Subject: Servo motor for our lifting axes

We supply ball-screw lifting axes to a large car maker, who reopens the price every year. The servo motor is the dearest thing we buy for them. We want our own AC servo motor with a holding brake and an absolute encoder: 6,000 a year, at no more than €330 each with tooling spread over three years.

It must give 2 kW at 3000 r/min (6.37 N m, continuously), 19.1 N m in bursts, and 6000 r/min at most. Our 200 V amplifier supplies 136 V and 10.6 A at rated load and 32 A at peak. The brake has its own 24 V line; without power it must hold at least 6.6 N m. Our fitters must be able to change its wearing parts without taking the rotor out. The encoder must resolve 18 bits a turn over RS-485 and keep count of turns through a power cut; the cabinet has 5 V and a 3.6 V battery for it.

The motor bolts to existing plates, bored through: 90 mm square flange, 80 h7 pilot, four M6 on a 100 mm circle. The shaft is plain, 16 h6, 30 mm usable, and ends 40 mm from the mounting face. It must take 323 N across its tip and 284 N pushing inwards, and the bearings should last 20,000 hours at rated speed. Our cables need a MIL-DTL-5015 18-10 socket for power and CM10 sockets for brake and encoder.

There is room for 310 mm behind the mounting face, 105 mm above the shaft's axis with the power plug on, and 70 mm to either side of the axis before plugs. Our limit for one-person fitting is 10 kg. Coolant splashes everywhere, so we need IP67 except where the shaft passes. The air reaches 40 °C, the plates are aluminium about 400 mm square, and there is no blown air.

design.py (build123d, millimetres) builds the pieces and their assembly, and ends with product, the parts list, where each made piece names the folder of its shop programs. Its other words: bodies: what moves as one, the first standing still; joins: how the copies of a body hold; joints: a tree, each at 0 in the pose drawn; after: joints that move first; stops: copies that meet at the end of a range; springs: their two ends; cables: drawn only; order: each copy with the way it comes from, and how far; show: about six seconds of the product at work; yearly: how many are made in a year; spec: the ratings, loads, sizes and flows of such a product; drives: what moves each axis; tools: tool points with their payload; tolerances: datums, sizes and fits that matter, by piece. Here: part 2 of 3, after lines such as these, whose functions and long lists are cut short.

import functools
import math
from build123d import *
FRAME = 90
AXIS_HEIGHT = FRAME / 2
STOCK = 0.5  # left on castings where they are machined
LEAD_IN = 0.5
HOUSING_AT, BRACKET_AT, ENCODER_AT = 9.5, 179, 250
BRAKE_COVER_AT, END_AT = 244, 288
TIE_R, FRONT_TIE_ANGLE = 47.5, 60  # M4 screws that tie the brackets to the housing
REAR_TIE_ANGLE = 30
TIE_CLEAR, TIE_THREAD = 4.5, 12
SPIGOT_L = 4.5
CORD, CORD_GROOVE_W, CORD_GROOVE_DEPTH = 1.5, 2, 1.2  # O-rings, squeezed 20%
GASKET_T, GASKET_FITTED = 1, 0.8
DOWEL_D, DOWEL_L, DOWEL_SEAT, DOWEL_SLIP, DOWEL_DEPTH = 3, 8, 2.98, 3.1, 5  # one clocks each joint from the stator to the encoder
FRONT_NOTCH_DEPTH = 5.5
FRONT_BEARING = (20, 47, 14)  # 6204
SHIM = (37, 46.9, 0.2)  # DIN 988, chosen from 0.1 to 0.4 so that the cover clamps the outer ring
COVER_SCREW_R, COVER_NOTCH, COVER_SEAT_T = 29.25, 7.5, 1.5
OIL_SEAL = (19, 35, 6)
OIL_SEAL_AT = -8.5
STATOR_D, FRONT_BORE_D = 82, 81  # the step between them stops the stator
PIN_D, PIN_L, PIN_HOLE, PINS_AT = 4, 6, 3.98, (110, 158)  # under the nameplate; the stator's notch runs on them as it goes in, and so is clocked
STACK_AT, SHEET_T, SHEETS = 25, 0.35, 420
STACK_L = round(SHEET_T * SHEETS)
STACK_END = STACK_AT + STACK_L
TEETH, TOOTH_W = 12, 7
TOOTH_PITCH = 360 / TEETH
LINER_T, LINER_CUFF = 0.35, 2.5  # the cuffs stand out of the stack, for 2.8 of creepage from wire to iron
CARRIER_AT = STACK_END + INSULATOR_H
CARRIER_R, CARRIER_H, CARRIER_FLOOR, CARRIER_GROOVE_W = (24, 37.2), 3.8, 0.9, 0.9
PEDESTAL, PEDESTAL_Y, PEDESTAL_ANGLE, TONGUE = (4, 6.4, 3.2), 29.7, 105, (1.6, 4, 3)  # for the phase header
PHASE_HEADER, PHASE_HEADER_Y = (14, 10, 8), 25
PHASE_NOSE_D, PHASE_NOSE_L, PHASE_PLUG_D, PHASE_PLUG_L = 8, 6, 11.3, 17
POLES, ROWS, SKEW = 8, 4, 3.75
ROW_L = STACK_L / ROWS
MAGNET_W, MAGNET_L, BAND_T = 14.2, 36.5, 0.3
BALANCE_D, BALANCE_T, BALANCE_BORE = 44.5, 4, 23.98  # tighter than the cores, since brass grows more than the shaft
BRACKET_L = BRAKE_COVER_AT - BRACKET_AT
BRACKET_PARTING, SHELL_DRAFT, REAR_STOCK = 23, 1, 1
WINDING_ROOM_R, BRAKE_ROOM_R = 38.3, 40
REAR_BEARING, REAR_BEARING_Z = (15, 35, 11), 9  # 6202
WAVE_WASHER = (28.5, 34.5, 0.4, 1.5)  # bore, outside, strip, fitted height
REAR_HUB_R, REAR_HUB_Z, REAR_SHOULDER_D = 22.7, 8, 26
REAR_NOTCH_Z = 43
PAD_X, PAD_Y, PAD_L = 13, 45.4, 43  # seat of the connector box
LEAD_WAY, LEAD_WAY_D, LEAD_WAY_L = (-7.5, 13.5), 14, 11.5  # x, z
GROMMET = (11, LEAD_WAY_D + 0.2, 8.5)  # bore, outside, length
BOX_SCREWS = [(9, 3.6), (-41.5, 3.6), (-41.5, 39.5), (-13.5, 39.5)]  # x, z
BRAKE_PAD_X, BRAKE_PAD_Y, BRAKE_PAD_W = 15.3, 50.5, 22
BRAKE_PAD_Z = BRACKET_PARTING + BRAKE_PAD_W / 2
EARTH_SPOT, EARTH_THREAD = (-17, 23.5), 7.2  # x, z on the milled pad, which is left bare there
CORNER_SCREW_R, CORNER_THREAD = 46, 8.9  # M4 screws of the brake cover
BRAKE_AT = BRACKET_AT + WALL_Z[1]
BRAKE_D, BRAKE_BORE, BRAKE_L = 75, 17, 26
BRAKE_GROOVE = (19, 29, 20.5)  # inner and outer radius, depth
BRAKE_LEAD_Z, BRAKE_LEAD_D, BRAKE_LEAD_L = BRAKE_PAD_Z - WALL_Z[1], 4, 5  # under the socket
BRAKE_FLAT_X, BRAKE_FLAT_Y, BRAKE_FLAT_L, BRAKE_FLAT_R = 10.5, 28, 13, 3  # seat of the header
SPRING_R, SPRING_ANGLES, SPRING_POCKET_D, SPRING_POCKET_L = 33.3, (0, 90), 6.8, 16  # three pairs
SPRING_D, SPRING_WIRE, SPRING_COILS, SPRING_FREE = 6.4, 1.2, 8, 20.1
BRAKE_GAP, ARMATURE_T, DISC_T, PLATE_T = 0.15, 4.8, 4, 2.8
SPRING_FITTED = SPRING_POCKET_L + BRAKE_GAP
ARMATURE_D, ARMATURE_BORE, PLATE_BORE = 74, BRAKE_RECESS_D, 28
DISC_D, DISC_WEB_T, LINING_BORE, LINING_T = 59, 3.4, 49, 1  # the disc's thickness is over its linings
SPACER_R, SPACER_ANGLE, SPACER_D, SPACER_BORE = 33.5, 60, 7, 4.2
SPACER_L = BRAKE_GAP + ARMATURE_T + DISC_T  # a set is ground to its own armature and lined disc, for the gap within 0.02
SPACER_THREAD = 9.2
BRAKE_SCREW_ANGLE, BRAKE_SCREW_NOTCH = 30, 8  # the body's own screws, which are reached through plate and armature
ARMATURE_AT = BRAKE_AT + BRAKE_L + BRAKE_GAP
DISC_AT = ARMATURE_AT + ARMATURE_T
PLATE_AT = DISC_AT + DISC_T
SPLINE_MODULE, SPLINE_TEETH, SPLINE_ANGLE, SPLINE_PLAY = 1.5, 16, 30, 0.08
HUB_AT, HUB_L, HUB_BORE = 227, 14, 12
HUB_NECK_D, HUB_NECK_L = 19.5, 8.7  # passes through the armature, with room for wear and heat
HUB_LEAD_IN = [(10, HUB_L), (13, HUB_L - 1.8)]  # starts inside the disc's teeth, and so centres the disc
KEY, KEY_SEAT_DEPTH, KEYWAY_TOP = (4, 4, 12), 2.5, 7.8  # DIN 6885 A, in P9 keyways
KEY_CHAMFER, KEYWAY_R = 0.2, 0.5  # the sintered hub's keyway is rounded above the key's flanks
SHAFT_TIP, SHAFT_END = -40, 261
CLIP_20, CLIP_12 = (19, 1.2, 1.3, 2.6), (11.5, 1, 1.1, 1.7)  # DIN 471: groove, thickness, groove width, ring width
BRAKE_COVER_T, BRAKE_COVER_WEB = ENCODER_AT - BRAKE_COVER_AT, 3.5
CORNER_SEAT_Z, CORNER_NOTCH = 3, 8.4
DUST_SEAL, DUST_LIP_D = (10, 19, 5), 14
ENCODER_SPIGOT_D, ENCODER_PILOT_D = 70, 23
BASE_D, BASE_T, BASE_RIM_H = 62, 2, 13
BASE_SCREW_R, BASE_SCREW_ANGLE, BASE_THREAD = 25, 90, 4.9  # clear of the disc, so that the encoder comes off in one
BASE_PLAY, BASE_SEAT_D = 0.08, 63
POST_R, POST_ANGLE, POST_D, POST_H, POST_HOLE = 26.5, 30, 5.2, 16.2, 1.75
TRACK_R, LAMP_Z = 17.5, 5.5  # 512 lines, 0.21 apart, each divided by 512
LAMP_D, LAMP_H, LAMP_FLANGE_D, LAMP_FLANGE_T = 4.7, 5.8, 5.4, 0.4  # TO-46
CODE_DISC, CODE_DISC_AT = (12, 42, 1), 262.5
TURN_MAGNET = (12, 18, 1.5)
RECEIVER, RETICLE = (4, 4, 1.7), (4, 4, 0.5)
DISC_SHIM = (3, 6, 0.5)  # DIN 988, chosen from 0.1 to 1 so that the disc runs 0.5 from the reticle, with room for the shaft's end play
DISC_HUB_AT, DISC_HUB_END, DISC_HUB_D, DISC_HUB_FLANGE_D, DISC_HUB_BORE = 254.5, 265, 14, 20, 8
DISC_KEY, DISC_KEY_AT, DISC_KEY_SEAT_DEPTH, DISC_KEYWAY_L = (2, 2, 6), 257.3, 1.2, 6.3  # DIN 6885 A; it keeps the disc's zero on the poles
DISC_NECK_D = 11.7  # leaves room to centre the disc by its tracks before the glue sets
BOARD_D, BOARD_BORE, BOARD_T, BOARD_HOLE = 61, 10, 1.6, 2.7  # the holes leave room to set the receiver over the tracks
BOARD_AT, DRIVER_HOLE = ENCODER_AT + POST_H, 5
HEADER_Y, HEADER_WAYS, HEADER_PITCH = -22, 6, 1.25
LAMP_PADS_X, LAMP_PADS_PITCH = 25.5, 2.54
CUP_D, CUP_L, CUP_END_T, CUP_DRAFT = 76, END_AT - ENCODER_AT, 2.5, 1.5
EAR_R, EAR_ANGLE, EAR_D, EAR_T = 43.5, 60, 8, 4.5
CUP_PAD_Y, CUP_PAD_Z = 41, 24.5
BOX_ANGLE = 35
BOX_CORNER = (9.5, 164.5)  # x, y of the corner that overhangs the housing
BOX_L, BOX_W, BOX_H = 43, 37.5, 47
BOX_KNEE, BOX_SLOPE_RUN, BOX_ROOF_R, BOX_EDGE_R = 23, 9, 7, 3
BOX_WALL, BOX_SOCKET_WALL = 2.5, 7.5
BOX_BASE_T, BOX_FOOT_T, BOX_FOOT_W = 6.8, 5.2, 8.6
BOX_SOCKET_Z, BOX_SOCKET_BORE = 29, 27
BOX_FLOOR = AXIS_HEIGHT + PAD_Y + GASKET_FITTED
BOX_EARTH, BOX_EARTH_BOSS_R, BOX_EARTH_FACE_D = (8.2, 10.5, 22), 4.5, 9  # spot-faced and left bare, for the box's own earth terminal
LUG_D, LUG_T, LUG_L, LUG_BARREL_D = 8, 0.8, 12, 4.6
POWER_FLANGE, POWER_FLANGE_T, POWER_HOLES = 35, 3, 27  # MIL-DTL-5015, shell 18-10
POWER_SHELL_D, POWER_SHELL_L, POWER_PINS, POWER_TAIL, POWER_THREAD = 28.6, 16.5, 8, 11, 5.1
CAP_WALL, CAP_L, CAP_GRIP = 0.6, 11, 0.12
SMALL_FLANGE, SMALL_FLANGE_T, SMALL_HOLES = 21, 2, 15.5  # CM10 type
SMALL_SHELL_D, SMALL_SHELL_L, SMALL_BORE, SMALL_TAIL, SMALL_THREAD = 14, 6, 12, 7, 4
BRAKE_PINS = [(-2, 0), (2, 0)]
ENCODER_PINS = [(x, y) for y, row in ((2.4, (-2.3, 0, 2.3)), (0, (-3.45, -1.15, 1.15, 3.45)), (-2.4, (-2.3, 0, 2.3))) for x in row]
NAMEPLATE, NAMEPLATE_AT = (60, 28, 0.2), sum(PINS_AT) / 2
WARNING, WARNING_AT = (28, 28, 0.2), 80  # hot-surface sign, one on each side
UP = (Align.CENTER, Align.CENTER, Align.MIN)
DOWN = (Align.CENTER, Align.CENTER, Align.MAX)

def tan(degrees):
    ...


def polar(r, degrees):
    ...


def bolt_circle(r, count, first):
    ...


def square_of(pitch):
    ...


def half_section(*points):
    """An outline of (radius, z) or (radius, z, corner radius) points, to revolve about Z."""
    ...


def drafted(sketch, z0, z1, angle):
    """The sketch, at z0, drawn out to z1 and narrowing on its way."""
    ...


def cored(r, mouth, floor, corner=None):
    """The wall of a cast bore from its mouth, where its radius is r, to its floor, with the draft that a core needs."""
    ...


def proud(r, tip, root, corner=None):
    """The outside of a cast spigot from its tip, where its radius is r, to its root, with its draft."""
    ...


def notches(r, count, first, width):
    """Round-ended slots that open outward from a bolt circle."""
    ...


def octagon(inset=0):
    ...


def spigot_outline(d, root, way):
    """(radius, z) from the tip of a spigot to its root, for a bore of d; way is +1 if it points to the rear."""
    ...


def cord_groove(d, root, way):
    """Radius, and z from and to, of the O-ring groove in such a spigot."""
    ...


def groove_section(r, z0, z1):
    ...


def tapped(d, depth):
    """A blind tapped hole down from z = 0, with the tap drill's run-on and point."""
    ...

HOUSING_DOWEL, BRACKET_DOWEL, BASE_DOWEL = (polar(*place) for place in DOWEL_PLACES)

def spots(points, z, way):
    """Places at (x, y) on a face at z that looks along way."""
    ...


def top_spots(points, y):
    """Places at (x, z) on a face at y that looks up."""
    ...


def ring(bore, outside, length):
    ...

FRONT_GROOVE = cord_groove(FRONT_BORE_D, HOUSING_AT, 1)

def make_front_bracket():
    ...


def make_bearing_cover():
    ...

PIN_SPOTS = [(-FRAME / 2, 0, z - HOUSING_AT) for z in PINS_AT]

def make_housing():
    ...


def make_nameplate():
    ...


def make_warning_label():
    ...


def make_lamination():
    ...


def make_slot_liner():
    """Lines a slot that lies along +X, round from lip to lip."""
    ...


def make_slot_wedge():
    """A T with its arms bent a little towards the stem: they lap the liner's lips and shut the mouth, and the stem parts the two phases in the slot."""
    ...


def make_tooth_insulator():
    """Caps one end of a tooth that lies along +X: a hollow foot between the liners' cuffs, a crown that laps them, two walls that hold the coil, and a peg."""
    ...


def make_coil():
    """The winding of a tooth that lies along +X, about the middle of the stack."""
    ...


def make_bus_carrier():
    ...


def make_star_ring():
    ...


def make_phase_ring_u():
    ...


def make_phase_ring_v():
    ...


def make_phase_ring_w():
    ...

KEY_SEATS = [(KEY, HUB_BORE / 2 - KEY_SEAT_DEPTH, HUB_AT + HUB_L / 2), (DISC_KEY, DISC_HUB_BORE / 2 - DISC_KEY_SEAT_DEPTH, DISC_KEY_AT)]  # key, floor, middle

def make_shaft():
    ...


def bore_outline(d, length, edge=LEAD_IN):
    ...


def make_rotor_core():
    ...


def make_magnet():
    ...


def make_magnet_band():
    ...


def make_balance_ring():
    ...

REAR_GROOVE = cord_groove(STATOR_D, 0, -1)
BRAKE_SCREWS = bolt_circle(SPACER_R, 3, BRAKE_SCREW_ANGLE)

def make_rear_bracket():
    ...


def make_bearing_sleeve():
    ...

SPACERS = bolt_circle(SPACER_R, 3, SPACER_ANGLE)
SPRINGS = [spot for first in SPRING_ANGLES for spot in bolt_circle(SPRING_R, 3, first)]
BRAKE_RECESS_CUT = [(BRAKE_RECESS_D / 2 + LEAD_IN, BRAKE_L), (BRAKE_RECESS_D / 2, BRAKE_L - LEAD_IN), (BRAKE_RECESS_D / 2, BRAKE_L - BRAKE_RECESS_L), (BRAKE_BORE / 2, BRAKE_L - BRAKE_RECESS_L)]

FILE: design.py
def make_brake_body():
    inner, outer, depth = BRAKE_GROOVE
    r = BRAKE_D / 2
    with BuildPart() as part:
        revolve(half_section(*bore_outline(BRAKE_BORE, BRAKE_L)[:2], *BRAKE_RECESS_CUT[::-1], (r - LEAD_IN, BRAKE_L), (r, BRAKE_L - LEAD_IN), (r, LEAD_IN), (r - LEAD_IN, 0)), Axis.Z)
        revolve(half_section((inner, BRAKE_L), (outer, BRAKE_L), (outer, BRAKE_L - depth), (inner, BRAKE_L - depth)), Axis.Z, mode=Mode.SUBTRACT)
        with Locations(spots(SPRINGS, BRAKE_L, 1)):
            Cylinder(SPRING_POCKET_D / 2, SPRING_POCKET_L, align=DOWN, mode=Mode.SUBTRACT)
        with Locations(spots(SPACERS, BRAKE_L, 1)):
            add(tapped(4, SPACER_THREAD), mode=Mode.SUBTRACT)
        with Locations(BRAKE_SCREWS):
            Hole(TIE_CLEAR / 2)
        with BuildSketch(Plane.ZX.offset(BRAKE_FLAT_Y)):
            with Locations((BRAKE_FLAT_L, BRAKE_FLAT_X)):
                RectangleRounded(r, r, BRAKE_FLAT_R, align=(Align.MAX, Align.MIN))
        extrude(amount=r, mode=Mode.SUBTRACT)
        with Locations(top_spots([(BRAKE_PAD_X, BRAKE_LEAD_Z)], BRAKE_FLAT_Y)):
            Cylinder(BRAKE_LEAD_D / 2, BRAKE_LEAD_L, align=DOWN, mode=Mode.SUBTRACT)
    return part.part


def make_brake_coil():
    inner, outer, depth = BRAKE_GROOVE
    return ring(2 * inner + 0.5, 2 * outer - 0.5, depth - 0.8)


def make_brake_spring():
    return ring(SPRING_D - 2 * SPRING_WIRE, SPRING_D, SPRING_FITTED)


def notched_disc(d, bore, width):
    with BuildSketch() as disc:
        Circle(d / 2)
        add(notches(SPACER_R, 3, SPACER_ANGLE, width), mode=Mode.SUBTRACT)
        add(notches(SPACER_R, 3, BRAKE_SCREW_ANGLE, BRAKE_SCREW_NOTCH), mode=Mode.SUBTRACT)
        fillet([v for v in disc.vertices() if abs(math.hypot(v.X, v.Y) - d / 2) < 0.01], 1)
        Circle(bore / 2, mode=Mode.SUBTRACT)
    return disc.sketch


def make_armature():
    with BuildPart() as part:
        extrude(notched_disc(ARMATURE_D, ARMATURE_BORE, SPACER_D + 0.2), ARMATURE_T)
    return part.part


def make_brake_plate():
    with BuildPart() as part:
        extrude(notched_disc(BRAKE_D, PLATE_BORE, TIE_CLEAR), PLATE_T)
    return part.part


def make_brake_spacer():
    return ring(SPACER_BORE, SPACER_D, SPACER_L)


def spline_outline(root, tip, thicker):
    """Involute spline of 30 degrees between two radii; thicker is added to each tooth on the pitch circle."""
    pitch = SPLINE_MODULE * SPLINE_TEETH / 2
    base = pitch * math.cos(math.radians(SPLINE_ANGLE))
    involute = lambda r: math.tan(math.acos(base / r)) - math.acos(base / r)
    half = lambda r: math.degrees((math.pi * SPLINE_MODULE / 2 + thicker) / (2 * pitch) + involute(pitch) - involute(r))
    step = 360 / SPLINE_TEETH
    with BuildSketch() as outline:
        with BuildLine():
            for a in (k * step for k in range(SPLINE_TEETH)):
                ThreePointArc(*[polar(r, a - half(r)) for r in (root, pitch, tip)])
                ThreePointArc(polar(tip, a - half(tip)), polar(tip, a), polar(tip, a + half(tip)))
                ThreePointArc(*[polar(r, a + half(r)) for r in (tip, pitch, root)])
                ThreePointArc(polar(root, a + half(root)), polar(root, a + step / 2), polar(root, a + step - half(root)))
        make_face()
    return outline.sketch


@functools.cache
def hub_outline():
    return spline_outline(10.9, 12.75, -SPLINE_PLAY)


def hub_bore(d):
    with BuildSketch() as bore:
        Circle(d / 2)
        Rectangle(KEYWAY_TOP, KEY[0], align=(Align.MIN, Align.CENTER))
        fillet(bore.vertices().group_by(Axis.X)[-1], KEYWAY_R)
    return bore.sketch


def make_brake_hub():
    with BuildPart() as part:
        Cylinder(HUB_NECK_D / 2, HUB_NECK_L, align=UP)
        extrude(Plane.XY.offset(HUB_NECK_L) * hub_outline(), HUB_L - HUB_NECK_L, dir=(0, 0, 1))
        extrude(hub_bore(HUB_BORE), HUB_L, mode=Mode.SUBTRACT)
        revolve(half_section(*HUB_LEAD_IN, (HUB_LEAD_IN[1][0], HUB_L)), Axis.Z, mode=Mode.SUBTRACT)
        revolve(half_section((0, 0), *bore_outline(HUB_BORE, HUB_L, 0.3)[:2]), Axis.Z, mode=Mode.SUBTRACT)
    return part.part


LINING_SEAT_R = LINING_BORE / 2 - 0.5


def friction_disc(stock):
    """Carries the spline, and a lining in the rebate of each face."""
    web, seat, r = (DISC_T - DISC_WEB_T) / 2, LINING_T - stock, DISC_D / 2
    side = [(0, web), (LINING_SEAT_R - LINING_T + web, web), (LINING_SEAT_R - stock, seat), (r, seat)]
    with BuildPart() as part:
        revolve(half_section(*side, *[(x, DISC_T - z) for x, z in side[::-1]]), Axis.Z)
        extrude(spline_outline(11.25, 13.1, 0), DISC_T, mode=Mode.SUBTRACT)
    return part.part


def make_friction_disc():
    return friction_disc(0)


BRAKE_COVER_FRONT_CUT = [*spigot_outline(STATOR_D, 0, -1), (54, 0)]
BRAKE_COVER_REAR_CUT = [*spigot_outline(ENCODER_SPIGOT_D, BRAKE_COVER_T, 1), (54, BRAKE_COVER_T)]
BRAKE_COVER_GROOVES = [cord_groove(STATOR_D, 0, -1), cord_groove(ENCODER_SPIGOT_D, BRAKE_COVER_T, 1)]
DUST_SEAT_CUT = [(DUST_SEAL[1] / 2 + LEAD_IN, 0), (DUST_SEAL[1] / 2, LEAD_IN), (DUST_SEAL[1] / 2, DUST_SEAL[2]), (DUST_LIP_D / 2 - 1, DUST_SEAL[2])]
BASE_SCREWS = bolt_circle(BASE_SCREW_R, 3, BASE_SCREW_ANGLE)


@functools.cache
def brake_cover_casting():
    web, top, seal = BRAKE_COVER_T - BRAKE_COVER_WEB, BRAKE_COVER_T + STOCK, DUST_SEAL[1] / 2
    front, rear, pilot, tip = STATOR_D / 2 + STOCK, ENCODER_SPIGOT_D / 2 + STOCK, ENCODER_PILOT_D / 2, BRAKE_COVER_T + SPIGOT_L
    with BuildPart() as part:
        add(drafted(octagon((BRACKET_L - BRACKET_PARTING) * tan(SHELL_DRAFT)), -STOCK, top, 2))
        revolve(half_section((0, -SPIGOT_L), *proud(front, -SPIGOT_L, 0), *proud(rear, tip, BRAKE_COVER_T)[::-1], (0, tip)), Axis.Z)
        revolve(half_section(  # hollow toward the brake, round the dust seal's hub; seat and pilot for the encoder's base
            (0, -SPIGOT_L), *cored(WINDING_ROOM_R, -SPIGOT_L, web, 1), *proud(seal + BRAKE_COVER_WEB, 0, web, 1)[::-1],
            *cored(seal - STOCK / 2, 0, DUST_SEAL[2] - STOCK, 0.5), *cored(DUST_LIP_D / 2, DUST_SEAL[2] - STOCK, BRAKE_COVER_T + BASE_T),
            (pilot - 0.3, BRAKE_COVER_T + BASE_T), (pilot + STOCK, BRAKE_COVER_T + BASE_T - STOCK - 0.3), (pilot + STOCK + 0.1, top),
            *cored(BASE_D / 2 + 1.25, tip, top, 0.3)[::-1], (0, tip)), Axis.Z, mode=Mode.SUBTRACT)
        with Locations(spots([*BASE_SCREWS, BASE_DOWEL], web, -1)):
            Cone(3.6, 3.2, 4, align=UP)
        add(drafted(notches(CORNER_SCREW_R, 4, 45, CORNER_NOTCH), top, CORNER_SEAT_Z, 5), mode=Mode.SUBTRACT)
    return part.part


def make_brake_cover():
    with BuildPart() as part:
        add(brake_cover_casting())
        for cut in (BRAKE_COVER_FRONT_CUT, BRAKE_COVER_REAR_CUT):
            revolve(half_section(*cut, (cut[-1][0], cut[0][1])), Axis.Z, mode=Mode.SUBTRACT)
        for groove in BRAKE_COVER_GROOVES:
            revolve(groove_section(*groove), Axis.Z, mode=Mode.SUBTRACT)
        revolve(half_section(*DUST_SEAT_CUT, (0, DUST_SEAL[2]), (0, 0)), Axis.Z, mode=Mode.SUBTRACT)
        with PolarLocations(CORNER_SCREW_R, 4, 45):
            Hole(TIE_CLEAR / 2)
        with PolarLocations(EAR_R, 4, EAR_ANGLE):
            Hole(3 / 2)
        with Locations((0, 0, BRAKE_COVER_T)):  # pilot and seat of the encoder's base
            add(ring(ENCODER_PILOT_D, BASE_SEAT_D, BASE_T), mode=Mode.SUBTRACT)
        with Locations(spots(BASE_SCREWS, BRAKE_COVER_T, 1)):
            add(tapped(3, BASE_THREAD), mode=Mode.SUBTRACT)
        with Locations(spots([BASE_DOWEL], BRAKE_COVER_T, 1)):
            Cylinder(DOWEL_SEAT / 2, DOWEL_DEPTH, align=DOWN, mode=Mode.SUBTRACT)
        with Locations(BRACKET_DOWEL):
            Hole(DOWEL_SLIP / 2)
    return part.part


# ------------------------------------------------------------------ encoder
POSTS = bolt_circle(POST_R, 3, POST_ANGLE)
LAMP_SLOT = (TRACK_R, LAMP_PADS_X + 1.5, 3.4, LAMP_Z - 0.5)  # x from and to, width, height: the way out for the lamp's leads


def lamp_slot():
    x0, x1, wide, high = LAMP_SLOT
    with BuildSketch() as slot:
        with Locations(((x0 + x1) / 2, 0)):
            Rectangle(x1 - x0, wide)
    return drafted(slot.sketch, 0, high, 2)[0]


def make_encoder_base():
    r, pilot = BASE_D / 2, (ENCODER_PILOT_D + BASE_PLAY) / 2
    with BuildPart() as part:
        revolve(half_section((pilot, 0.3), (pilot + 0.3, 0), (r, 0), (r - 0.25, BASE_RIM_H), (r - 1.75, BASE_RIM_H), (r - 2, BASE_T, 0.5), (pilot, BASE_T)), Axis.Z)
        with Locations(POSTS):
            Cone(POST_D / 2 + 0.25, POST_D / 2, POST_H, align=UP)
        with BuildSketch(mode=Mode.PRIVATE) as ties:
            with PolarLocations(POST_R + 2.6, 3, POST_ANGLE):
                Rectangle(2, 4)
        add(drafted(ties.sketch, 0, BASE_RIM_H, 1))
        with Locations((TRACK_R, 0)):
            Cone(4.5, 4.2, LAMP_Z + 3.3, align=UP)
            Cone(LAMP_FLANGE_D / 2 + 0.25, LAMP_FLANGE_D / 2 + 0.1, LAMP_Z + LAMP_FLANGE_T, align=UP, mode=Mode.SUBTRACT)
            Hole(LAMP_D / 2 + 0.05)
        add(lamp_slot(), mode=Mode.SUBTRACT)
        with Locations(POSTS):
            Cone(1.5, 1.35, POST_H - 8, align=UP, mode=Mode.SUBTRACT)
        with Locations(spots(POSTS, POST_H, 1)):
            Cylinder(POST_HOLE / 2, 6, align=DOWN, mode=Mode.SUBTRACT)
        with Locations(BASE_SCREWS):
            Hole(3.4 / 2)
        with Locations(BASE_DOWEL):
            Hole(DOWEL_SLIP / 2)
    return part.part


DISC_HUB_L, DISC_SEAT = DISC_HUB_END - DISC_HUB_AT, CODE_DISC_AT - DISC_HUB_AT
DISC_HUB_OUTLINE = [
    (DISC_NECK_D / 2 - 0.3, DISC_HUB_L), (DISC_NECK_D / 2, DISC_HUB_L - 0.3), (DISC_NECK_D / 2, DISC_SEAT),
    (DISC_HUB_FLANGE_D / 2, DISC_SEAT), (DISC_HUB_FLANGE_D / 2, DISC_SEAT - 1.5), (DISC_HUB_D / 2, DISC_SEAT - 1.5), (DISC_HUB_D / 2, 0.3), (DISC_HUB_D / 2 - 0.3, 0),
]
DISC_HUB_FLOOR = SHAFT_END + DISC_SHIM[2] - DISC_HUB_AT
DISC_HUB_INSIDE = [(DISC_HUB_BORE / 2 + 0.3, 0), (DISC_HUB_BORE / 2, 0.3), (DISC_HUB_BORE / 2, DISC_HUB_FLOOR), (3.4 / 2, DISC_HUB_FLOOR)]
DISC_KEYWAY_END = DISC_HUB_BORE / 2 - DISC_KEY_SEAT_DEPTH + DISC_KEY[1]  # the keyway's round end begins over the key


def make_disc_hub():
    with BuildPart() as part:
        revolve(half_section(*DISC_HUB_OUTLINE, *DISC_HUB_INSIDE, (3.4 / 2, DISC_HUB_L)), Axis.Z)
        with BuildSketch():
            SlotCenterPoint((DISC_HUB_BORE / 2, 0), (DISC_KEYWAY_END, 0), DISC_KEY[0])
        extrude(amount=DISC_KEYWAY_L, mode=Mode.SUBTRACT)
    return part.part


LAMP_PADS = [(LAMP_PADS_X, side * LAMP_PADS_PITCH / 2) for side in (-1, 1)]


def make_encoder_board():
    with BuildPart() as part:
        with BuildSketch():
            Circle(BOARD_D / 2)
            Circle(BOARD_BORE / 2, mode=Mode.SUBTRACT)
            with Locations(POSTS):
                Circle(BOARD_HOLE / 2, mode=Mode.SUBTRACT)
            with Locations(BASE_SCREWS):
                Circle(DRIVER_HOLE / 2, mode=Mode.SUBTRACT)
        extrude(amount=BOARD_T)
    return part.part


CUP_BORE_CUT = [(ENCODER_SPIGOT_D / 2 + LEAD_IN, 0), (ENCODER_SPIGOT_D / 2, LEAD_IN), (ENCODER_SPIGOT_D / 2, SPIGOT_L + 0.5), (ENCODER_SPIGOT_D / 2 - 1, SPIGOT_L + 0.5)]
CUP_SOCKET_SCREWS = [(x, CUP_PAD_Z + z) for x, z in square_of(SMALL_HOLES)]


@functools.cache
def encoder_cover_casting():
    r, inside, lean = CUP_D / 2, ENCODER_SPIGOT_D / 2 - 0.3, CUP_L * tan(CUP_DRAFT)
    with BuildSketch() as ears:
        with PolarLocations(EAR_R - 4, 4, EAR_ANGLE):
            SlotCenterToCenter(8, EAR_D)
    with BuildSketch() as pad:
        with Locations((0, CUP_PAD_Y + 1)):
            Rectangle(SMALL_FLANGE + 2, 12, align=(Align.CENTER, Align.MAX))
    with BuildPart() as part:
        revolve(half_section((0, -STOCK), (r, -STOCK), (r - lean, CUP_L, 2.5), (0, CUP_L)), Axis.Z)
        add(drafted(ears.sketch, -STOCK, EAR_T, 3))
        add(drafted(pad.sketch, -STOCK, CUP_PAD_Z + SMALL_FLANGE / 2 + 0.5, 1))
        revolve(half_section((0, -STOCK), (inside, -STOCK), (inside - lean - 0.1, CUP_L - CUP_END_T, 1.5), (0, CUP_L - CUP_END_T)), Axis.Z, mode=Mode.SUBTRACT)
    return part.part


def make_encoder_cover():
    with BuildPart() as part:
        add(encoder_cover_casting())
        Cylinder(FRAME, 2, align=DOWN, mode=Mode.SUBTRACT)
        revolve(half_section(*CUP_BORE_CUT, (0, CUP_BORE_CUT[-1][1]), (0, 0)), Axis.Z, mode=Mode.SUBTRACT)
        with PolarLocations(EAR_R, 4, EAR_ANGLE):
            Hole(3.4 / 2)
        with Locations(top_spots([(0, CUP_PAD_Z)], CUP_PAD_Y)):
            Box(SMALL_FLANGE + 6, FRAME, 2, align=UP, mode=Mode.SUBTRACT)
            Cylinder(SMALL_BORE / 2, 10, align=DOWN, mode=Mode.SUBTRACT)
        with Locations(top_spots(CUP_SOCKET_SCREWS, CUP_PAD_Y)):
            add(tapped(2.5, SMALL_THREAD), mode=Mode.SUBTRACT)
    return part.part


# ------------------------------------------------------------------ connector box
BOX_PLACE = Pos(*BOX_CORNER, BOX_FLOOR) * Rot(0, 0, BOX_ANGLE) * Pos(0, BOX_W / 2)
ON_PAD = BOX_PLACE.inverse() * Pos(0, BRACKET_AT, BOX_FLOOR)  # the pad's front edge, seen from the box
BOX_HOLES = [tuple((ON_PAD * Pos(-x, z)).position)[:2] for x, z in BOX_SCREWS]
BOX_SEAL_BAND = 3.5


def box_base_outline():
    notch_x, notch_y = -(BRAKE_PAD_X - BRAKE_PAD_W / 2 - 1.5), BRACKET_PARTING - 1.5
    with BuildSketch() as outline:
        Polygon((-PAD_X, 0), (FRAME / 2, 0), (FRAME / 2, PAD_L + 0.5), (9, PAD_L + 0.5), (notch_x, notch_y + 4), (notch_x, notch_y), (-PAD_X, notch_y), align=None)
        fillet(outline.vertices(), 1.2)
    return outline.sketch


def box_hood(wall, floor):
    """The hood's outside (wall 0), or the room in it."""
    lean, side = tan(1.5 if wall else 0.9) * BOX_H, BOX_W / 2 - wall
    slope = BOX_SLOPE_RUN / (BOX_H - BOX_KNEE)
    face = [(BOX_L - wall - 0.3, floor), (BOX_L - wall - 0.6, 7), (BOX_L - BOX_SOCKET_WALL, 11), (BOX_L - BOX_SOCKET_WALL - 0.9, BOX_H - wall)] if wall else [(BOX_L + 1.1, floor), (BOX_L + 0.3, BOX_H)]
    knee, roof = (wall + 0.6, BOX_KNEE - wall * slope / 2), (wall + 0.6 + BOX_SLOPE_RUN - wall * slope / 2, BOX_H - wall)
    with BuildPart() as hood:
        with BuildSketch(Plane.XZ) as profile:
            Polygon((wall, floor), *face, roof, knee, align=None)
            fillet(profile.vertices().sort_by_distance((*roof, 0))[0], BOX_ROOF_R - wall)
        extrude(amount=BOX_W, both=True)
        with BuildSketch(Plane.YZ):
            Polygon((-side, floor), (side, floor), (side - lean, BOX_H), (lean - side, BOX_H), align=None)
        extrude(amount=2 * BOX_L, mode=Mode.INTERSECT)
        sides = [f for f in hood.faces() if abs(f.normal_at().Y) > 0.9]
        fillet([e for f in sides for e in f.edges() if e.center().Z > floor + 0.1 and e.center().X < BOX_L - BOX_SOCKET_WALL - 3], 1 if wall else BOX_EDGE_R)
    return hood.part


@functools.cache
def box_rooms():
    """The room for the leads, and the pocket in the nose that overhangs the housing, parted by a wall on the gasket."""
    with BuildSketch() as nose:
        Rectangle(BOX_L, BOX_W - 2 * BOX_WALL, align=(Align.MIN, Align.CENTER))
        split(bisect_by=Plane.YZ.offset(BOX_WALL))
        split(bisect_by=Plane(ON_PAD * Pos(0, (BOX_SEAL_BAND - BOX_WALL) / 2) * Rot(90, 0, 0)))
        fillet(nose.vertices(), 3)
    with BuildSketch() as leads:
        with Locations((0, (BOX_SEAL_BAND + BOX_WALL) / 2)):
            Rectangle(2 * FRAME, FRAME, align=(Align.CENTER, Align.MIN))
    with BuildPart() as rooms:
        with Locations(ON_PAD):
            add(drafted(leads.sketch, -STOCK, BOX_H, 1.5))
        add(drafted(nose.sketch, -STOCK, BOX_H - 2 * BOX_WALL, 1.6))
        add(box_hood(BOX_WALL, -STOCK), mode=Mode.INTERSECT)
        with BuildSketch(mode=Mode.PRIVATE) as earth_boss:
            with Locations((BOX_EARTH[0] + BOX_EARTH_BOSS_R, BOX_EARTH[1] - BOX_EARTH_BOSS_R)):
                RectangleRounded(BOX_W, BOX_W, BOX_EARTH_BOSS_R, align=(Align.MAX, Align.MIN))
        add(drafted(earth_boss.sketch, BOX_H, BOX_EARTH[2] - STOCK, 1.6), mode=Mode.SUBTRACT)
    return rooms.part


@functools.cache
def connector_box_casting():
    with BuildSketch() as feet:
        for x, z in BOX_SCREWS:
            with Locations((-x, z)):
                RectangleRounded(BOX_FOOT_W + 0.6, BOX_FOOT_W + 0.6, 2)
    with BuildPart() as part:
        with Locations(ON_PAD):
            add(drafted(box_base_outline(), -STOCK, BOX_BASE_T, 1.5))
            add(drafted(feet.sketch, BOX_BASE_T, BOX_FOOT_T, 5), mode=Mode.SUBTRACT)
        add(box_hood(0, -STOCK))
        add(box_rooms(), mode=Mode.SUBTRACT)
    return part.part


BOX_SEAT = Plane((BOX_L, 0, BOX_SOCKET_Z), (0, 1, 0), (1, 0, 0))
BOX_SEAT_LOW = BOX_SOCKET_Z - POWER_FLANGE / 2 - 1
BOX_EARTH_FACE = spots([BOX_EARTH[:2]], BOX_EARTH[2], -1)[0]


def make_connector_box():
    with BuildPart() as part:
        add(connector_box_casting())
        Box(4 * BOX_L, 4 * BOX_L, 2, align=DOWN, mode=Mode.SUBTRACT)
        with Locations((BOX_L, 0, BOX_SEAT_LOW)):
            Box(5, 2 * BOX_W, BOX_H, align=(Align.MIN, Align.CENTER, Align.MIN), mode=Mode.SUBTRACT)
        with Locations(BOX_HOLES):
            Cylinder(3.4 / 2, BOX_BASE_T, align=UP, mode=Mode.SUBTRACT)
        with Locations(BOX_SEAT):
            Cylinder(BOX_SOCKET_BORE / 2, BOX_SOCKET_WALL + 1.5, align=DOWN, mode=Mode.SUBTRACT)
            with Locations(square_of(POWER_HOLES)):
                add(tapped(3, POWER_THREAD), mode=Mode.SUBTRACT)
        with Locations(BOX_EARTH_FACE):
            Cylinder(BOX_EARTH_FACE_D / 2, 2 * STOCK, align=UP, mode=Mode.SUBTRACT)
            add(tapped(4, EARTH_THREAD), mode=Mode.SUBTRACT)
    return part.part


def box_gasket_outline():
    """In the frame of the pad: x to the right, y to the rear."""
    eye = Vector(-EARTH_SPOT[0], EARTH_SPOT[1])
    with BuildSketch() as window:  # for the phase plug and the earth terminal
        Polygon((-LEAD_WAY[0], LEAD_WAY[1]), eye + Vector(polar(LUG_L, BOX_ANGLE - 90)), eye, align=None)
        offset(amount=LEAD_WAY_D / 2 + 0.5)
    with BuildSketch() as outline:
        add(box_base_outline())
        add(window.sketch, mode=Mode.SUBTRACT)
        for x, z in BOX_SCREWS:  # the screws lie in slots, outside the sealed face
            SlotCenterPoint((-x, z + math.copysign(4, z - PAD_L / 2)), (-x, z), 3.6, mode=Mode.SUBTRACT)
    return outline.sketch


def make_box_gasket():
    with BuildPart() as part:
        extrude(box_gasket_outline(), GASKET_T, dir=(0, 0, 1))
    return part.part


# ------------------------------------------------------------------ bought parts
def socket_flange(side, pitch, hole, bore=0):
    with BuildSketch() as flange:
        RectangleRounded(side, side, (side - pitch) / 2)
        with Locations(square_of(pitch)):
            Circle(hole / 2, mode=Mode.SUBTRACT)
        if bore:
            Circle(bore / 2, mode=Mode.SUBTRACT)
    return flange.sketch


def socket(flange, flange_t, shell_d, shell_l, back_d, tail, pins, pin_d):
    """A flanged circular socket with its keyed shell, pins and solder cups."""
    top, deep = flange_t + shell_l, shell_l - 1
    with BuildPart() as part:
        extrude(flange, flange_t)
        Cylinder(shell_d / 2, top, align=UP)
        chamfer(part.edges().group_by(Axis.Z)[-1], 0.4)
        Cylinder(back_d / 2, tail * 0.55, align=DOWN)
        with BuildSketch(Plane.XY.offset(top)):
            Circle(shell_d * 0.42)
            with Locations((0, shell_d * 0.42)):
                Rectangle(shell_d / 12, shell_d / 12, mode=Mode.SUBTRACT)
        extrude(amount=-deep, mode=Mode.SUBTRACT)
        with Locations(pins):
            Cylinder(pin_d / 2, top - 2, align=UP)
            Cylinder(pin_d * 0.65, tail, align=DOWN)
    return part.part


def make_power_socket():
    return socket(socket_flange(POWER_FLANGE, POWER_HOLES, 3.3), POWER_FLANGE_T, POWER_SHELL_D, POWER_SHELL_L, BOX_SOCKET_BORE - 1, POWER_TAIL, square_of(POWER_PINS), 2.4)


def small_socket(pins):
    return socket(socket_flange(SMALL_FLANGE, SMALL_HOLES, 2.8), SMALL_FLANGE_T, SMALL_SHELL_D, SMALL_SHELL_L, SMALL_BORE - 1, SMALL_TAIL, pins, 1)


def socket_gasket(side, pitch, hole, bore):
    with BuildPart() as part:
        extrude(socket_flange(side, pitch, hole, bore), GASKET_T)
    return part.part


def make_dust_cap():
    r = POWER_SHELL_D / 2 - CAP_GRIP
    with BuildPart() as part:
        revolve(half_section((0, 0), (r, 0), (r, -CAP_L), (r + CAP_WALL, -CAP_L), (r + CAP_WALL, 0.8, 0.8), (0, 0.8)), Axis.Z)
    return part.part


def hexalobe(across):
    """ISO 10664 socket, by its size across the lobes."""
    with BuildSketch() as star:
        Circle(across / 2)
        with PolarLocations(0.54 * across, 6):
            Circle(0.18 * across, mode=Mode.SUBTRACT)
        fillet(star.vertices(), 0.08 * across)
    return star.sketch


def cap_screw(d, length, recess=None):
    head, key = {3: (5.5, 2.5), 4: (7, 3)}[d]
    with BuildPart() as part:
        Cylinder(head / 2, d, align=UP)
        chamfer(part.edges().group_by(Axis.Z)[-1], d / 10)
        Cylinder(d / 2, length, align=DOWN)
        chamfer(part.edges().group_by(Axis.Z)[0], d * 0.12)
        with BuildSketch(Plane.XY.offset(d)):
            if recess:
                add(recess)
            else:
                RegularPolygon(key / 2, 6, major_radius=False)
        extrude(amount=-0.55 * d, mode=Mode.SUBTRACT)
    return part.part


def button_screw(length):
    """ISO 7380 M4."""
    with BuildPart() as part:
        revolve(half_section((0, -length), (1.5, -length), (2, 0.5 - length), (2, 0), (3.8, 0), (3.8, 0.35), (3.2, 1.35, 2.5), (1.55, 2.2), (0, 2.2)), Axis.Z)
        with BuildSketch(Plane.XY.offset(2.2)):
            RegularPolygon(2.5 / 2, 6, major_radius=False)
        extrude(amount=-1.3, mode=Mode.SUBTRACT)
    return part.part


def pan_screw(d, length, point=0.12):
    head, high = {2.2: (4.2, 1.8), 2.5: (5, 2.1), 3: (5.6, 2.4)}[d]
    with BuildPart() as part:
        Cylinder(head / 2, high, align=UP)
        fillet(part.edges().group_by(Axis.Z)[-1], high * 0.55)
        Cylinder(d / 2, length, align=DOWN)
        chamfer(part.edges().group_by(Axis.Z)[0], d * point)
        with BuildSketch(Plane.XY.offset(high)):
            Rectangle(d, d / 4)
            Rectangle(d / 4, d)
        extrude(amount=-high * 0.55, mode=Mode.SUBTRACT)
    return part.part


SPRING_WASHER = {3: (3.1, 5.6, 0.8), 4: (4.1, 7, 1.2)}  # DIN 7980, pressed flat
PLAIN_WASHER = (3.2, 7, 0.5)  # ISO 7089 M3


def bearing_rings(bore, outside, width):
    """The inner ring with its race, and the outer ring with its shields and the track of its balls."""
    section, pitch = outside - bore, (bore + outside) / 4
    land, lip, ball = round(bore + 0.32 * section, 1) / 2, (outside - 0.32 * section) / 2, 0.148 * section
    with BuildPart() as inner:
        add(ring(bore, 2 * land, width))
        with Locations((0, 0, width / 2)):
            Torus(pitch, ball + 0.03, mode=Mode.SUBTRACT)
    with BuildPart() as outer:
        revolve(half_section(
            (land + 0.1, 0.3), (lip, 0.3), (lip, 0), (outside / 2, 0, 0.5), (outside / 2, width, 0.5), (lip, width), (lip, width - 0.3), (land + 0.1, width - 0.3)), Axis.Z)
        with Locations((0, 0, width / 2)):
            Torus(pitch, ball)
    return inner.part, outer.part

def o_ring(bore):
    with BuildPart() as part:
        Torus((bore + CORD) / 2, CORD / 2)
    return part.part


def lip_seal(shaft, outside, width):
    """Radial shaft seal, DIN 3760; its open side, with the spring, is at z = 0, and its rubber jacket is 0.2 over its seat."""
    r0, r1 = shaft / 2, outside / 2 + 0.1
    span = r1 - r0
    with BuildPart() as part:
        revolve(half_section(
            (r1, 0, 0.3), (r1, width, 0.4), (r0 + 0.1 * span, width), (r0 + 0.1 * span, 0.55 * width), (r0 - 0.1, 0.25 * width), (r0 + 0.1 * span, 0.05 * width),
            (r0 + 0.38 * span, 0.05 * width, 0.4), (r0 + 0.38 * span, 0.7 * width), (r1 - 0.32 * span, 0.7 * width), (r1 - 0.32 * span, 0, 0.3)), Axis.Z)
    return part.part


def circlip(groove, thickness, _, width):
    r = groove / 2
    with BuildPart() as part:
        with BuildSketch():
            with Locations((-0.2 * width, 0)):
                Circle(r + 0.8 * width)
            with Locations([(r + 0.6 * width, side * (0.75 * width + 0.3)) for side in (1, -1)]):
                Circle(0.75 * width)
                Circle(0.35 * width, mode=Mode.SUBTRACT)
            Circle(r, mode=Mode.SUBTRACT)
            with Locations((r, 0)):
                Rectangle(r, 1, mode=Mode.SUBTRACT)
        extrude(amount=thickness)
    return part.part


def make_wave_washer():
    """Three waves, 3 high when free; drawn 0.2 higher than the room they have."""
    bore, outside, strip, fitted = WAVE_WASHER
    rise = fitted + 0.2 - strip
    rims = [Edge.make_spline([Vector(*polar(d / 2, a), rise / 2 * (1 - math.cos(math.radians(3 * a))) - 0.1) for a in range(0, 360, 10)], periodic=True) for d in (bore, outside)]
    with BuildPart() as part:
        add(Solid.extrude(Face.make_surface_from_curves(*rims), (0, 0, strip)))
    return part.part


def dowel(d, length):
    with BuildPart() as part:
        Cylinder(d / 2, length, align=UP)
        chamfer(part.edges().filter_by(GeomType.CIRCLE), d / 10)
    return part.part


def parallel_key(wide, high, long):
    with BuildPart() as part:
        with BuildSketch(Plane.YZ):
            SlotOverall(long, wide, rotation=90)
        extrude(amount=high)
        chamfer(part.edges().group_by(Axis.X)[-1], KEY_CHAMFER)
    return part.part


def make_lamp():
    """A can with the point source at the focus of its lens."""
    r, flange = LAMP_D / 2, LAMP_FLANGE_D / 2
    with BuildPart() as part:
        revolve(half_section(
            (0, 0), (flange, 0), (flange, LAMP_FLANGE_T), (r, LAMP_FLANGE_T), (r, LAMP_H - 1.6), (r - 0.35, LAMP_H - 1.6), (r - 0.35, LAMP_H, 1.5), (0, LAMP_H)), Axis.Z)
        with Locations([(0, y) for _, y in LAMP_PADS]):
            Box(0.5, 0.5, 3, align=DOWN)
    return part.part


def chip(size):
    with BuildPart() as part:
        Box(*size, align=DOWN)
    return part.part


LUG_BARREL_Z = LUG_BARREL_D / 2 + 0.1


def earth_lug():
    with BuildPart() as part:
        with BuildSketch():
            Circle(LUG_D / 2)
            Rectangle(LUG_L, LUG_BARREL_D - 0.2, align=(Align.MIN, Align.CENTER))
            Circle(2.15, mode=Mode.SUBTRACT)
        extrude(amount=LUG_T)
        with BuildSketch(Plane.YZ.offset(LUG_L)):
            with Locations((0, LUG_BARREL_Z)):
                Circle(LUG_BARREL_D / 2)
        extrude(amount=-5)
    return part.part


HEADER = ((HEADER_WAYS - 1) * HEADER_PITCH + 4.5, 4.25, 4.2)
PLUG = (HEADER[0] - 2, 2.8, 5.7)
BRAKE_HEADER, BRAKE_PLUG, BRAKE_HEADER_SPIGOT = (8, 5, 5.5), (6, 3, 7.5), 2
HEADER_FLOOR = 1


def keyed_plug(size, grip=0.04):
    with BuildPart() as part:
        Box(size[0] + grip, size[1] + grip, size[2], align=UP)
        with Locations((0, size[1] / 2)):
            Box(2, 0.8, size[2], align=UP)
    return part.part


def keyed_header(size, plug):
    room = keyed_plug(plug, 0)
    with BuildPart() as part:
        Box(*size, align=UP)
        with Locations((0, 0, HEADER_FLOOR)):
            add(room, mode=Mode.SUBTRACT)
    return part.part


def make_brake_header():
    with BuildPart() as part:
        add(keyed_header(BRAKE_HEADER, BRAKE_PLUG))
        Cylinder(BRAKE_LEAD_D / 2 - 0.05, BRAKE_HEADER_SPIGOT, align=DOWN)
    return part.part


def phase_nose(grip):
    """The keyed nose of the phase plug, down from its shoulder."""
    with BuildPart() as part:
        Cylinder((PHASE_NOSE_D + grip) / 2, PHASE_NOSE_L, align=DOWN)
        with Locations((PHASE_NOSE_D / 2, 0)):
            Box(1.6, 1.6, PHASE_NOSE_L, align=DOWN)
    return part.part


def make_phase_header():
    """Its mouth looks along Z, and its tongue stands in the bus carrier's pedestal."""
    with BuildPart() as part:
        Box(*PHASE_HEADER, align=UP)
        with Locations((0, (PHASE_HEADER[1] + TONGUE[2] - 0.2) / 2, PEDESTAL_Y - PHASE_HEADER_Y)):
            Box(TONGUE[0], TONGUE[2] - 0.2, TONGUE[1])
        with Locations((0, 0, PHASE_HEADER[2])):
            add(phase_nose(0), mode=Mode.SUBTRACT)
            Cone(PHASE_NOSE_D / 2, PHASE_NOSE_D / 2 + LEAD_IN, LEAD_IN, align=DOWN, mode=Mode.SUBTRACT)
    return part.part


def make_phase_plug():
    with BuildPart() as part:
        Cylinder(PHASE_PLUG_D / 2, PHASE_PLUG_L, align=UP)
        chamfer(part.edges().filter_by(GeomType.CIRCLE), LEAD_IN)
        add(phase_nose(0.04))
    return part.part


# ------------------------------------------------------------------ places in the product
MOTOR = Location(Plane((0, 0, AXIS_HEIGHT), (-1, 0, 0), (0, 1, 0)))
FLIP = Rot(180, 0, 0)
BRACKET = MOTOR * Pos(0, 0, BRACKET_AT)
POWER_SEAT = BOX_PLACE * Location(BOX_SEAT)
BRAKE_SEAT = BRACKET * top_spots([(BRAKE_PAD_X, BRAKE_PAD_Z)], BRAKE_PAD_Y)[0]
ENCODER_SEAT = MOTOR * top_spots([(0, ENCODER_AT + CUP_PAD_Z)], CUP_PAD_Y)[0]
EARTH_SEATS = [BRACKET * top_spots([EARTH_SPOT], PAD_Y)[0] * Rot(0, 0, BOX_ANGLE + 90), BOX_PLACE * BOX_EARTH_FACE * Rot(0, 0, 10)]
PHASE_SEAT = BRACKET * top_spots([LEAD_WAY], PHASE_HEADER_Y + PHASE_HEADER[2])[0]
BRAKE_HEADER_SEAT = BRACKET * top_spots([(BRAKE_PAD_X, BRAKE_PAD_Z)], BRAKE_FLAT_Y)[0]
GASKET_SINK = (GASKET_FITTED - GASKET_T) / 2


def at(z, turn=0):
    return MOTOR * Pos(0, 0, z) * Rot(0, 0, turn)


def heads(points, z, way):
    """Screws or washers on a face at z that looks along way."""
    return [MOTOR * spot for spot in spots(points, z, way)]


def socket_heads(seat, pitch, flange_t):
    return [seat * Pos(x, y, GASKET_FITTED + flange_t) for x, y in square_of(pitch)]


def box_heads(z):
    return [BOX_PLACE * Pos(x, y, BOX_FOOT_T + z) for x, y in BOX_HOLES]


if __name__ == "__main__":
    lamination, liner, wedge, insulator, coil = make_lamination(), make_slot_liner(), make_slot_wedge(), make_tooth_insulator(), make_coil()
    core, magnet, balance_ring, spring, spacer = make_rotor_core(), make_magnet(), make_balance_ring(), make_brake_spring(), make_brake_spacer()
    front_inner, front_outer = bearing_rings(*FRONT_BEARING)
    rear_inner, rear_outer = bearing_rings(*REAR_BEARING)
    lock_3, lock_4, washer_3 = ring(*SPRING_WASHER[3]), ring(*SPRING_WASHER[4]), ring(*PLAIN_WASHER)
    joint_ring, small_gasket = o_ring(79), socket_gasket(SMALL_FLANGE, SMALL_HOLES, 2.8, SMALL_BORE)
    m3x10, m4x8, m4x12, m4x16, m4x35, m4x55 = (cap_screw(*size) for size in ((3, 10), (4, 8), (4, 12), (4, 16), (4, 35), (4, 55)))
    star_m3x8, button_m4x20 = cap_screw(3, 8, hexalobe(2.8)), button_screw(20)
    pan_m25x6, pan_m3x6, pan_m3x8, pan_m3x12, tapping = pan_screw(2.5, 6), pan_screw(3, 6), pan_screw(3, 8), pan_screw(3, 12), pan_screw(2.2, 6.5, 0.35)
    teeth = [k * TOOTH_PITCH for k in range(TEETH)]
    pin, clocking_pin, lining, lug = dowel(PIN_D, PIN_L), dowel(DOWEL_D, DOWEL_L), ring(LINING_BORE, DISC_D, LINING_T), earth_lug()
    warning_label = make_warning_label()
    front_ties, rear_ties = heads(bolt_circle(TIE_R, 4, FRONT_TIE_ANGLE), FRONT_NOTCH_DEPTH, -1), heads(bolt_circle(TIE_R, 4, REAR_TIE_ANGLE), BRACKET_AT + REAR_NOTCH_Z, 1)
    on_body, on_plate = heads(BRAKE_SCREWS, BRAKE_AT + BRAKE_L, 1), heads(SPACERS, PLATE_AT + PLATE_T, 1)
    corners, ears = heads(bolt_circle(CORNER_SCREW_R, 4, 45), BRAKE_COVER_AT + CORNER_SEAT_Z, 1), heads(bolt_circle(EAR_R, 4, EAR_ANGLE), ENCODER_AT + EAR_T, 1)
    on_lugs, over_3, over_4 = [seat * Pos(0, 0, LUG_T) for seat in EARTH_SEATS], Pos(0, 0, SPRING_WASHER[3][2]), Pos(0, 0, SPRING_WASHER[4][2])
    assembly = Compound(children=[
        at(HOUSING_AT) * make_housing(),  # Housing-1
        at(0) * make_front_bracket(),  # Front bracket-1
        at(0) * make_bearing_cover(),  # Bearing cover-1
        BRACKET * make_rear_bracket(),  # Rear bracket-1
        at(BRAKE_COVER_AT) * make_brake_cover(),  # Brake cover-1
        at(ENCODER_AT) * make_encoder_cover(),  # Encoder cover-1
        BOX_PLACE * make_connector_box(),  # Connector box-1
        Pos(0, BRACKET_AT, AXIS_HEIGHT + PAD_Y + GASKET_SINK) * make_box_gasket(),  # Box gasket-1
        Location(Plane((FRAME / 2, NAMEPLATE_AT, AXIS_HEIGHT), (0, 1, 0), (1, 0, 0))) * make_nameplate(),  # Nameplate-1
        *[Location(Plane((side * FRAME / 2, WARNING_AT, AXIS_HEIGHT), (0, side, 0), (side, 0, 0))) * warning_label for side in (1, -1)],  # Warning label
        *[at(STACK_AT + k * SHEET_T) * lamination for k in range(SHEETS)],  # Lamination
        *[at(HOUSING_AT) * Pos(spot) * Rot(0, 90, 0) * pin for spot in PIN_SPOTS],  # Stator pin
        *[at(z - DOWEL_L / 2) * Pos(spot) * clocking_pin for spot, z in ((HOUSING_DOWEL, BRACKET_AT), (BRACKET_DOWEL, BRAKE_COVER_AT), (BASE_DOWEL, ENCODER_AT))],  # Dowel
        *[at(STACK_AT - LINER_CUFF, a + TOOTH_PITCH / 2) * liner for a in teeth],  # Slot liner
        *[at(STACK_AT - LINER_CUFF, a + TOOTH_PITCH / 2) * wedge for a in teeth],  # Slot wedge
        *[at(STACK_AT, a) * FLIP * insulator for a in teeth] + [at(STACK_END, a) * insulator for a in teeth],  # Tooth insulator
        *[at(STACK_AT + STACK_L / 2, a) * coil for a in teeth],  # Coil
        at(CARRIER_AT) * make_bus_carrier(),  # Bus carrier-1
        at(CARRIER_AT + CARRIER_FLOOR) * make_star_ring(),  # Star ring-1
        at(CARRIER_AT + CARRIER_FLOOR) * make_phase_ring_u(),  # Phase ring U-1
        at(CARRIER_AT + CARRIER_FLOOR) * make_phase_ring_v(),  # Phase ring V-1
        at(CARRIER_AT + CARRIER_FLOOR) * make_phase_ring_w(),  # Phase ring W-1
        PHASE_SEAT * Pos(0, 0, -PHASE_HEADER[2]) * make_phase_header(),  # Phase header-1
        PHASE_SEAT * make_phase_plug(),  # Phase plug-1
        at(0) * make_shaft(),  # Shaft-1
        *[at(STACK_AT + row * ROW_L, row * SKEW) * core for row in range(ROWS)],  # Rotor core
        *[at(STACK_AT + (row + 0.5) * ROW_L - MAGNET_L / 2, row * SKEW + k * 360 / POLES) * magnet for row in range(ROWS) for k in range(POLES)],  # Magnet
        at(STACK_AT) * make_magnet_band(),  # Magnet band-1
        *[at(z) * balance_ring for z in (STACK_AT - BALANCE_T, STACK_END)],  # Balance ring
        at(0) * front_inner,  # Front bearing inner ring-1
        at(0) * front_outer,  # Front bearing outer ring-1
        at(FRONT_BEARING[2]) * ring(*SHIM),  # Shim-1
        at(BRACKET_AT + REAR_HUB_Z) * make_bearing_sleeve(),  # Bearing sleeve-1
        at(BRACKET_AT + REAR_BEARING_Z) * rear_inner,  # Rear bearing inner ring-1
        at(BRACKET_AT + REAR_BEARING_Z) * rear_outer,  # Rear bearing outer ring-1
        at(BRACKET_AT + REAR_BEARING_Z + REAR_BEARING[2]) * make_wave_washer(),  # Wave washer-1
        at(-CLIP_20[1]) * circlip(*CLIP_20),  # Bearing circlip-1
        at(OIL_SEAL_AT) * lip_seal(*OIL_SEAL),  # Oil seal-1
        at(BRAKE_COVER_AT) * lip_seal(*DUST_SEAL),  # Dust seal-1
        at(CORD_GROOVE_DEPTH / 2) * o_ring(FRONT_BEARING[1]),  # Cover O-ring-1
        at(sum(FRONT_GROOVE[1:]) / 2) * o_ring(78),  # Front O-ring-1
        *[at(z + sum(REAR_GROOVE[1:]) / 2) * joint_ring for z in (BRACKET_AT, BRAKE_COVER_AT)],  # Rear O-ring
        at(BRAKE_COVER_AT + sum(BRAKE_COVER_GROOVES[1][1:]) / 2) * o_ring(67.5),  # Encoder O-ring-1
        at(BRAKE_AT) * make_brake_body(),  # Brake body-1
        at(BRAKE_AT + BRAKE_L - BRAKE_GROOVE[2]) * make_brake_coil(),  # Brake coil-1
        BRAKE_HEADER_SEAT * make_brake_header(),  # Brake header-1
        BRAKE_HEADER_SEAT * Pos(0, 0, HEADER_FLOOR) * keyed_plug(BRAKE_PLUG),  # Brake plug-1
        *[place * spring for place in heads(SPRINGS, ARMATURE_AT - SPRING_FITTED, 1)],  # Brake spring
        *[place * spacer for place in heads(SPACERS, BRAKE_AT + BRAKE_L, 1)],  # Brake spacer
        at(ARMATURE_AT) * make_armature(),  # Armature-1
        at(DISC_AT) * make_friction_disc(),  # Friction disc-1
        *[at(z) * lining for z in (DISC_AT, PLATE_AT - LINING_T)],  # Friction lining
        at(PLATE_AT) * make_brake_plate(),  # Brake plate-1
        at(HUB_AT) * make_brake_hub(),  # Brake hub-1
        at(KEY_SEATS[0][2]) * Pos(KEY_SEATS[0][1], 0) * parallel_key(*KEY),  # Key-1
        at(HUB_AT + HUB_L) * circlip(*CLIP_12),  # Hub circlip-1
        at(ENCODER_AT) * make_encoder_base(),  # Encoder base-1
        at(ENCODER_AT + LAMP_Z) * Pos(TRACK_R, 0) * make_lamp(),  # Lamp-1
        at(DISC_KEY_AT) * Pos(KEY_SEATS[1][1], 0) * parallel_key(*DISC_KEY),  # Disc key-1
        at(SHAFT_END) * ring(*DISC_SHIM),  # Disc shim-1
        at(DISC_HUB_AT) * make_disc_hub(),  # Disc hub-1
        at(CODE_DISC_AT) * ring(*CODE_DISC),  # Code disc-1
        at(CODE_DISC_AT + CODE_DISC[2]) * ring(*TURN_MAGNET),  # Turn magnet-1
        at(BOARD_AT) * make_encoder_board(),  # Encoder board-1
        at(BOARD_AT) * Pos(TRACK_R, 0) * chip(RECEIVER),  # Receiver-1
        at(BOARD_AT - RECEIVER[2]) * Pos(TRACK_R, 0) * chip(RETICLE),  # Reticle-1
        at(BOARD_AT + BOARD_T) * Pos(0, HEADER_Y) * keyed_header(HEADER, PLUG),  # Board socket-1
        at(BOARD_AT + BOARD_T + HEADER_FLOOR) * Pos(0, HEADER_Y) * keyed_plug(PLUG),  # Harness plug-1
        POWER_SEAT * Pos(0, 0, GASKET_SINK) * socket_gasket(POWER_FLANGE, POWER_HOLES, 3.3, BOX_SOCKET_BORE),  # Power gasket-1
        POWER_SEAT * Pos(0, 0, GASKET_FITTED) * make_power_socket(),  # Power socket-1
        POWER_SEAT * Pos(0, 0, GASKET_FITTED + POWER_FLANGE_T + POWER_SHELL_L) * make_dust_cap(),  # Dust cap-1
        *[seat * Pos(0, 0, GASKET_SINK) * small_gasket for seat in (BRAKE_SEAT, ENCODER_SEAT)],  # Socket gasket
        BRAKE_SEAT * Pos(0, 0, GASKET_FITTED) * small_socket(BRAKE_PINS),  # Brake socket-1
        ENCODER_SEAT * Pos(0, 0, GASKET_FITTED) * small_socket(ENCODER_PINS),  # Encoder socket-1
        BRACKET * top_spots([LEAD_WAY], PAD_Y - GROMMET[2])[0] * ring(*GROMMET),  # Grommet-1
        *[seat * lug for seat in EARTH_SEATS],  # Earth terminal
        *[place * over_4 * m4x8 for place in on_lugs],  # Earth screw
        *[place * lock_4 for place in front_ties + rear_ties + on_body + on_plate + corners + on_lugs],  # Spring washer M4
        *[place * over_4 * m4x16 for place in front_ties],  # Front screw
        *[place * over_4 * m4x55 for place in rear_ties],  # Rear screw
        *[place * star_m3x8 for place in heads(bolt_circle(COVER_SCREW_R, 4, 45), -COVER_SEAT_T, -1)],  # Cover screw
        *[place * over_4 * m4x35 for place in on_body],  # Brake body screw
        *[place * over_4 * button_m4x20 for place in on_plate],  # Brake plate screw
        *[place * over_4 * m4x12 for place in corners],  # Brake cover screw
        *[place * pan_m3x6 for place in heads(BASE_SCREWS, ENCODER_AT + BASE_T, 1)],  # Encoder base screw
        at(DISC_HUB_END) * over_3 * m3x10,  # Disc hub screw-1
        *[place * tapping for place in heads(POSTS, BOARD_AT + BOARD_T, 1)],  # Board screw
        *[place * over_3 * m3x10 for place in ears],  # Encoder cover screw
        *[place * washer_3 for place in box_heads(0)],  # Washer M3
        *[place * lock_3 for place in box_heads(PLAIN_WASHER[2]) + ears + [at(DISC_HUB_END)]],  # Spring washer M3
        *[place * over_3 * pan_m3x12 for place in box_heads(PLAIN_WASHER[2])],  # Box screw
        *[place * pan_m3x8 for place in socket_heads(POWER_SEAT, POWER_HOLES, POWER_FLANGE_T)],  # Power socket screw
        *[place * pan_m25x6 for seat in (BRAKE_SEAT, ENCODER_SEAT) for place in socket_heads(seat, SMALL_HOLES, SMALL_FLANGE_T)],  # Small socket screw
    ])


# ------------------------------------------------------------------ the product
FRONT, REAR, TOP, BOTTOM = [0, -1, 0], [0, 1, 0], [0, 0, 1], [0, 0, -1]
BLACK, BLACK_PLASTIC, ZINC = "#232326 paint", "#1c1c1e plastic", "zinc steel"


def point(place, x=0, y=0, z=0):
    return [round(v, 3) for v in (place * Pos(x, y, z)).position]


def way(place, x=0, y=0, z=1):
    return [round(v, 4) for v in ((place * Pos(x, y, z)).position - place.position).normalized()]


def copies(name, count, first=1):
    return [f"{name}-{k}" for k in range(first, first + count)]


def made(name, material, finish, **more):
    return {name: {"folder": name.lower().replace(" ", "_"), "material": material, "finish": finish, **more}}


def bought(name, what, finish=None, **more):
    return {name: {"bought": what, **({"finish": finish} if finish else {}), **more}}


def put(names, side, travel, **more):
    return {"put": [names] if isinstance(names, str) else names, "from": side, "travel": travel, **more}


def lead(d, colour, *stations):
    """A wire through (place, point, direction) stations on the frame."""
    return {"d": d, "finish": colour, "through": [["frame", point(place, *p), way(place, *heading)] for place, p, heading in stations]}


PIECES = {
    **made("Housing", "aluminium 6063-T6", BLACK),
    **made("Front bracket", "aluminium A380", "aluminium", inside=BLACK),  # painted all over, then turned bright on its mounting face
    **made("Bearing cover", "aluminium A380", "#77746e aluminium"),
    **made("Rear bracket", "aluminium A356", BLACK),
    **made("Brake cover", "aluminium A380", BLACK),
    **made("Encoder cover", "aluminium A380", BLACK),
    **made("Connector box", "aluminium A380", BLACK),
    **made("Box gasket", "rubber FKM", "black rubber"),
    **made("Nameplate", "PET", "#c9cacc plastic"),  # its print gives the armature's thickness, to which a new lining's spacers are ground
    **made("Warning label", "PET", "#f5c400 plastic"),  # printed with the hot-surface sign
    **made("Lamination", "electrical steel M270-35A", "steel"),
    **bought("Stator pin", "ISO2338 4x6"),
    **bought("Dowel", "ISO2338 3x8"),
    **made("Slot liner", "PPSU", "#eee6cf plastic"),
    **made("Slot wedge", "PPSU", "#eee6cf plastic"),
    **made("Tooth insulator", "PPS-GF40", BLACK_PLASTIC),
    **bought("Coil", "stator winding: enamelled copper wire 0.67 mm class H, 54 turns", "copper", material="copper", grams=57),  # only the wire is bought: a needle winds it on the tooth
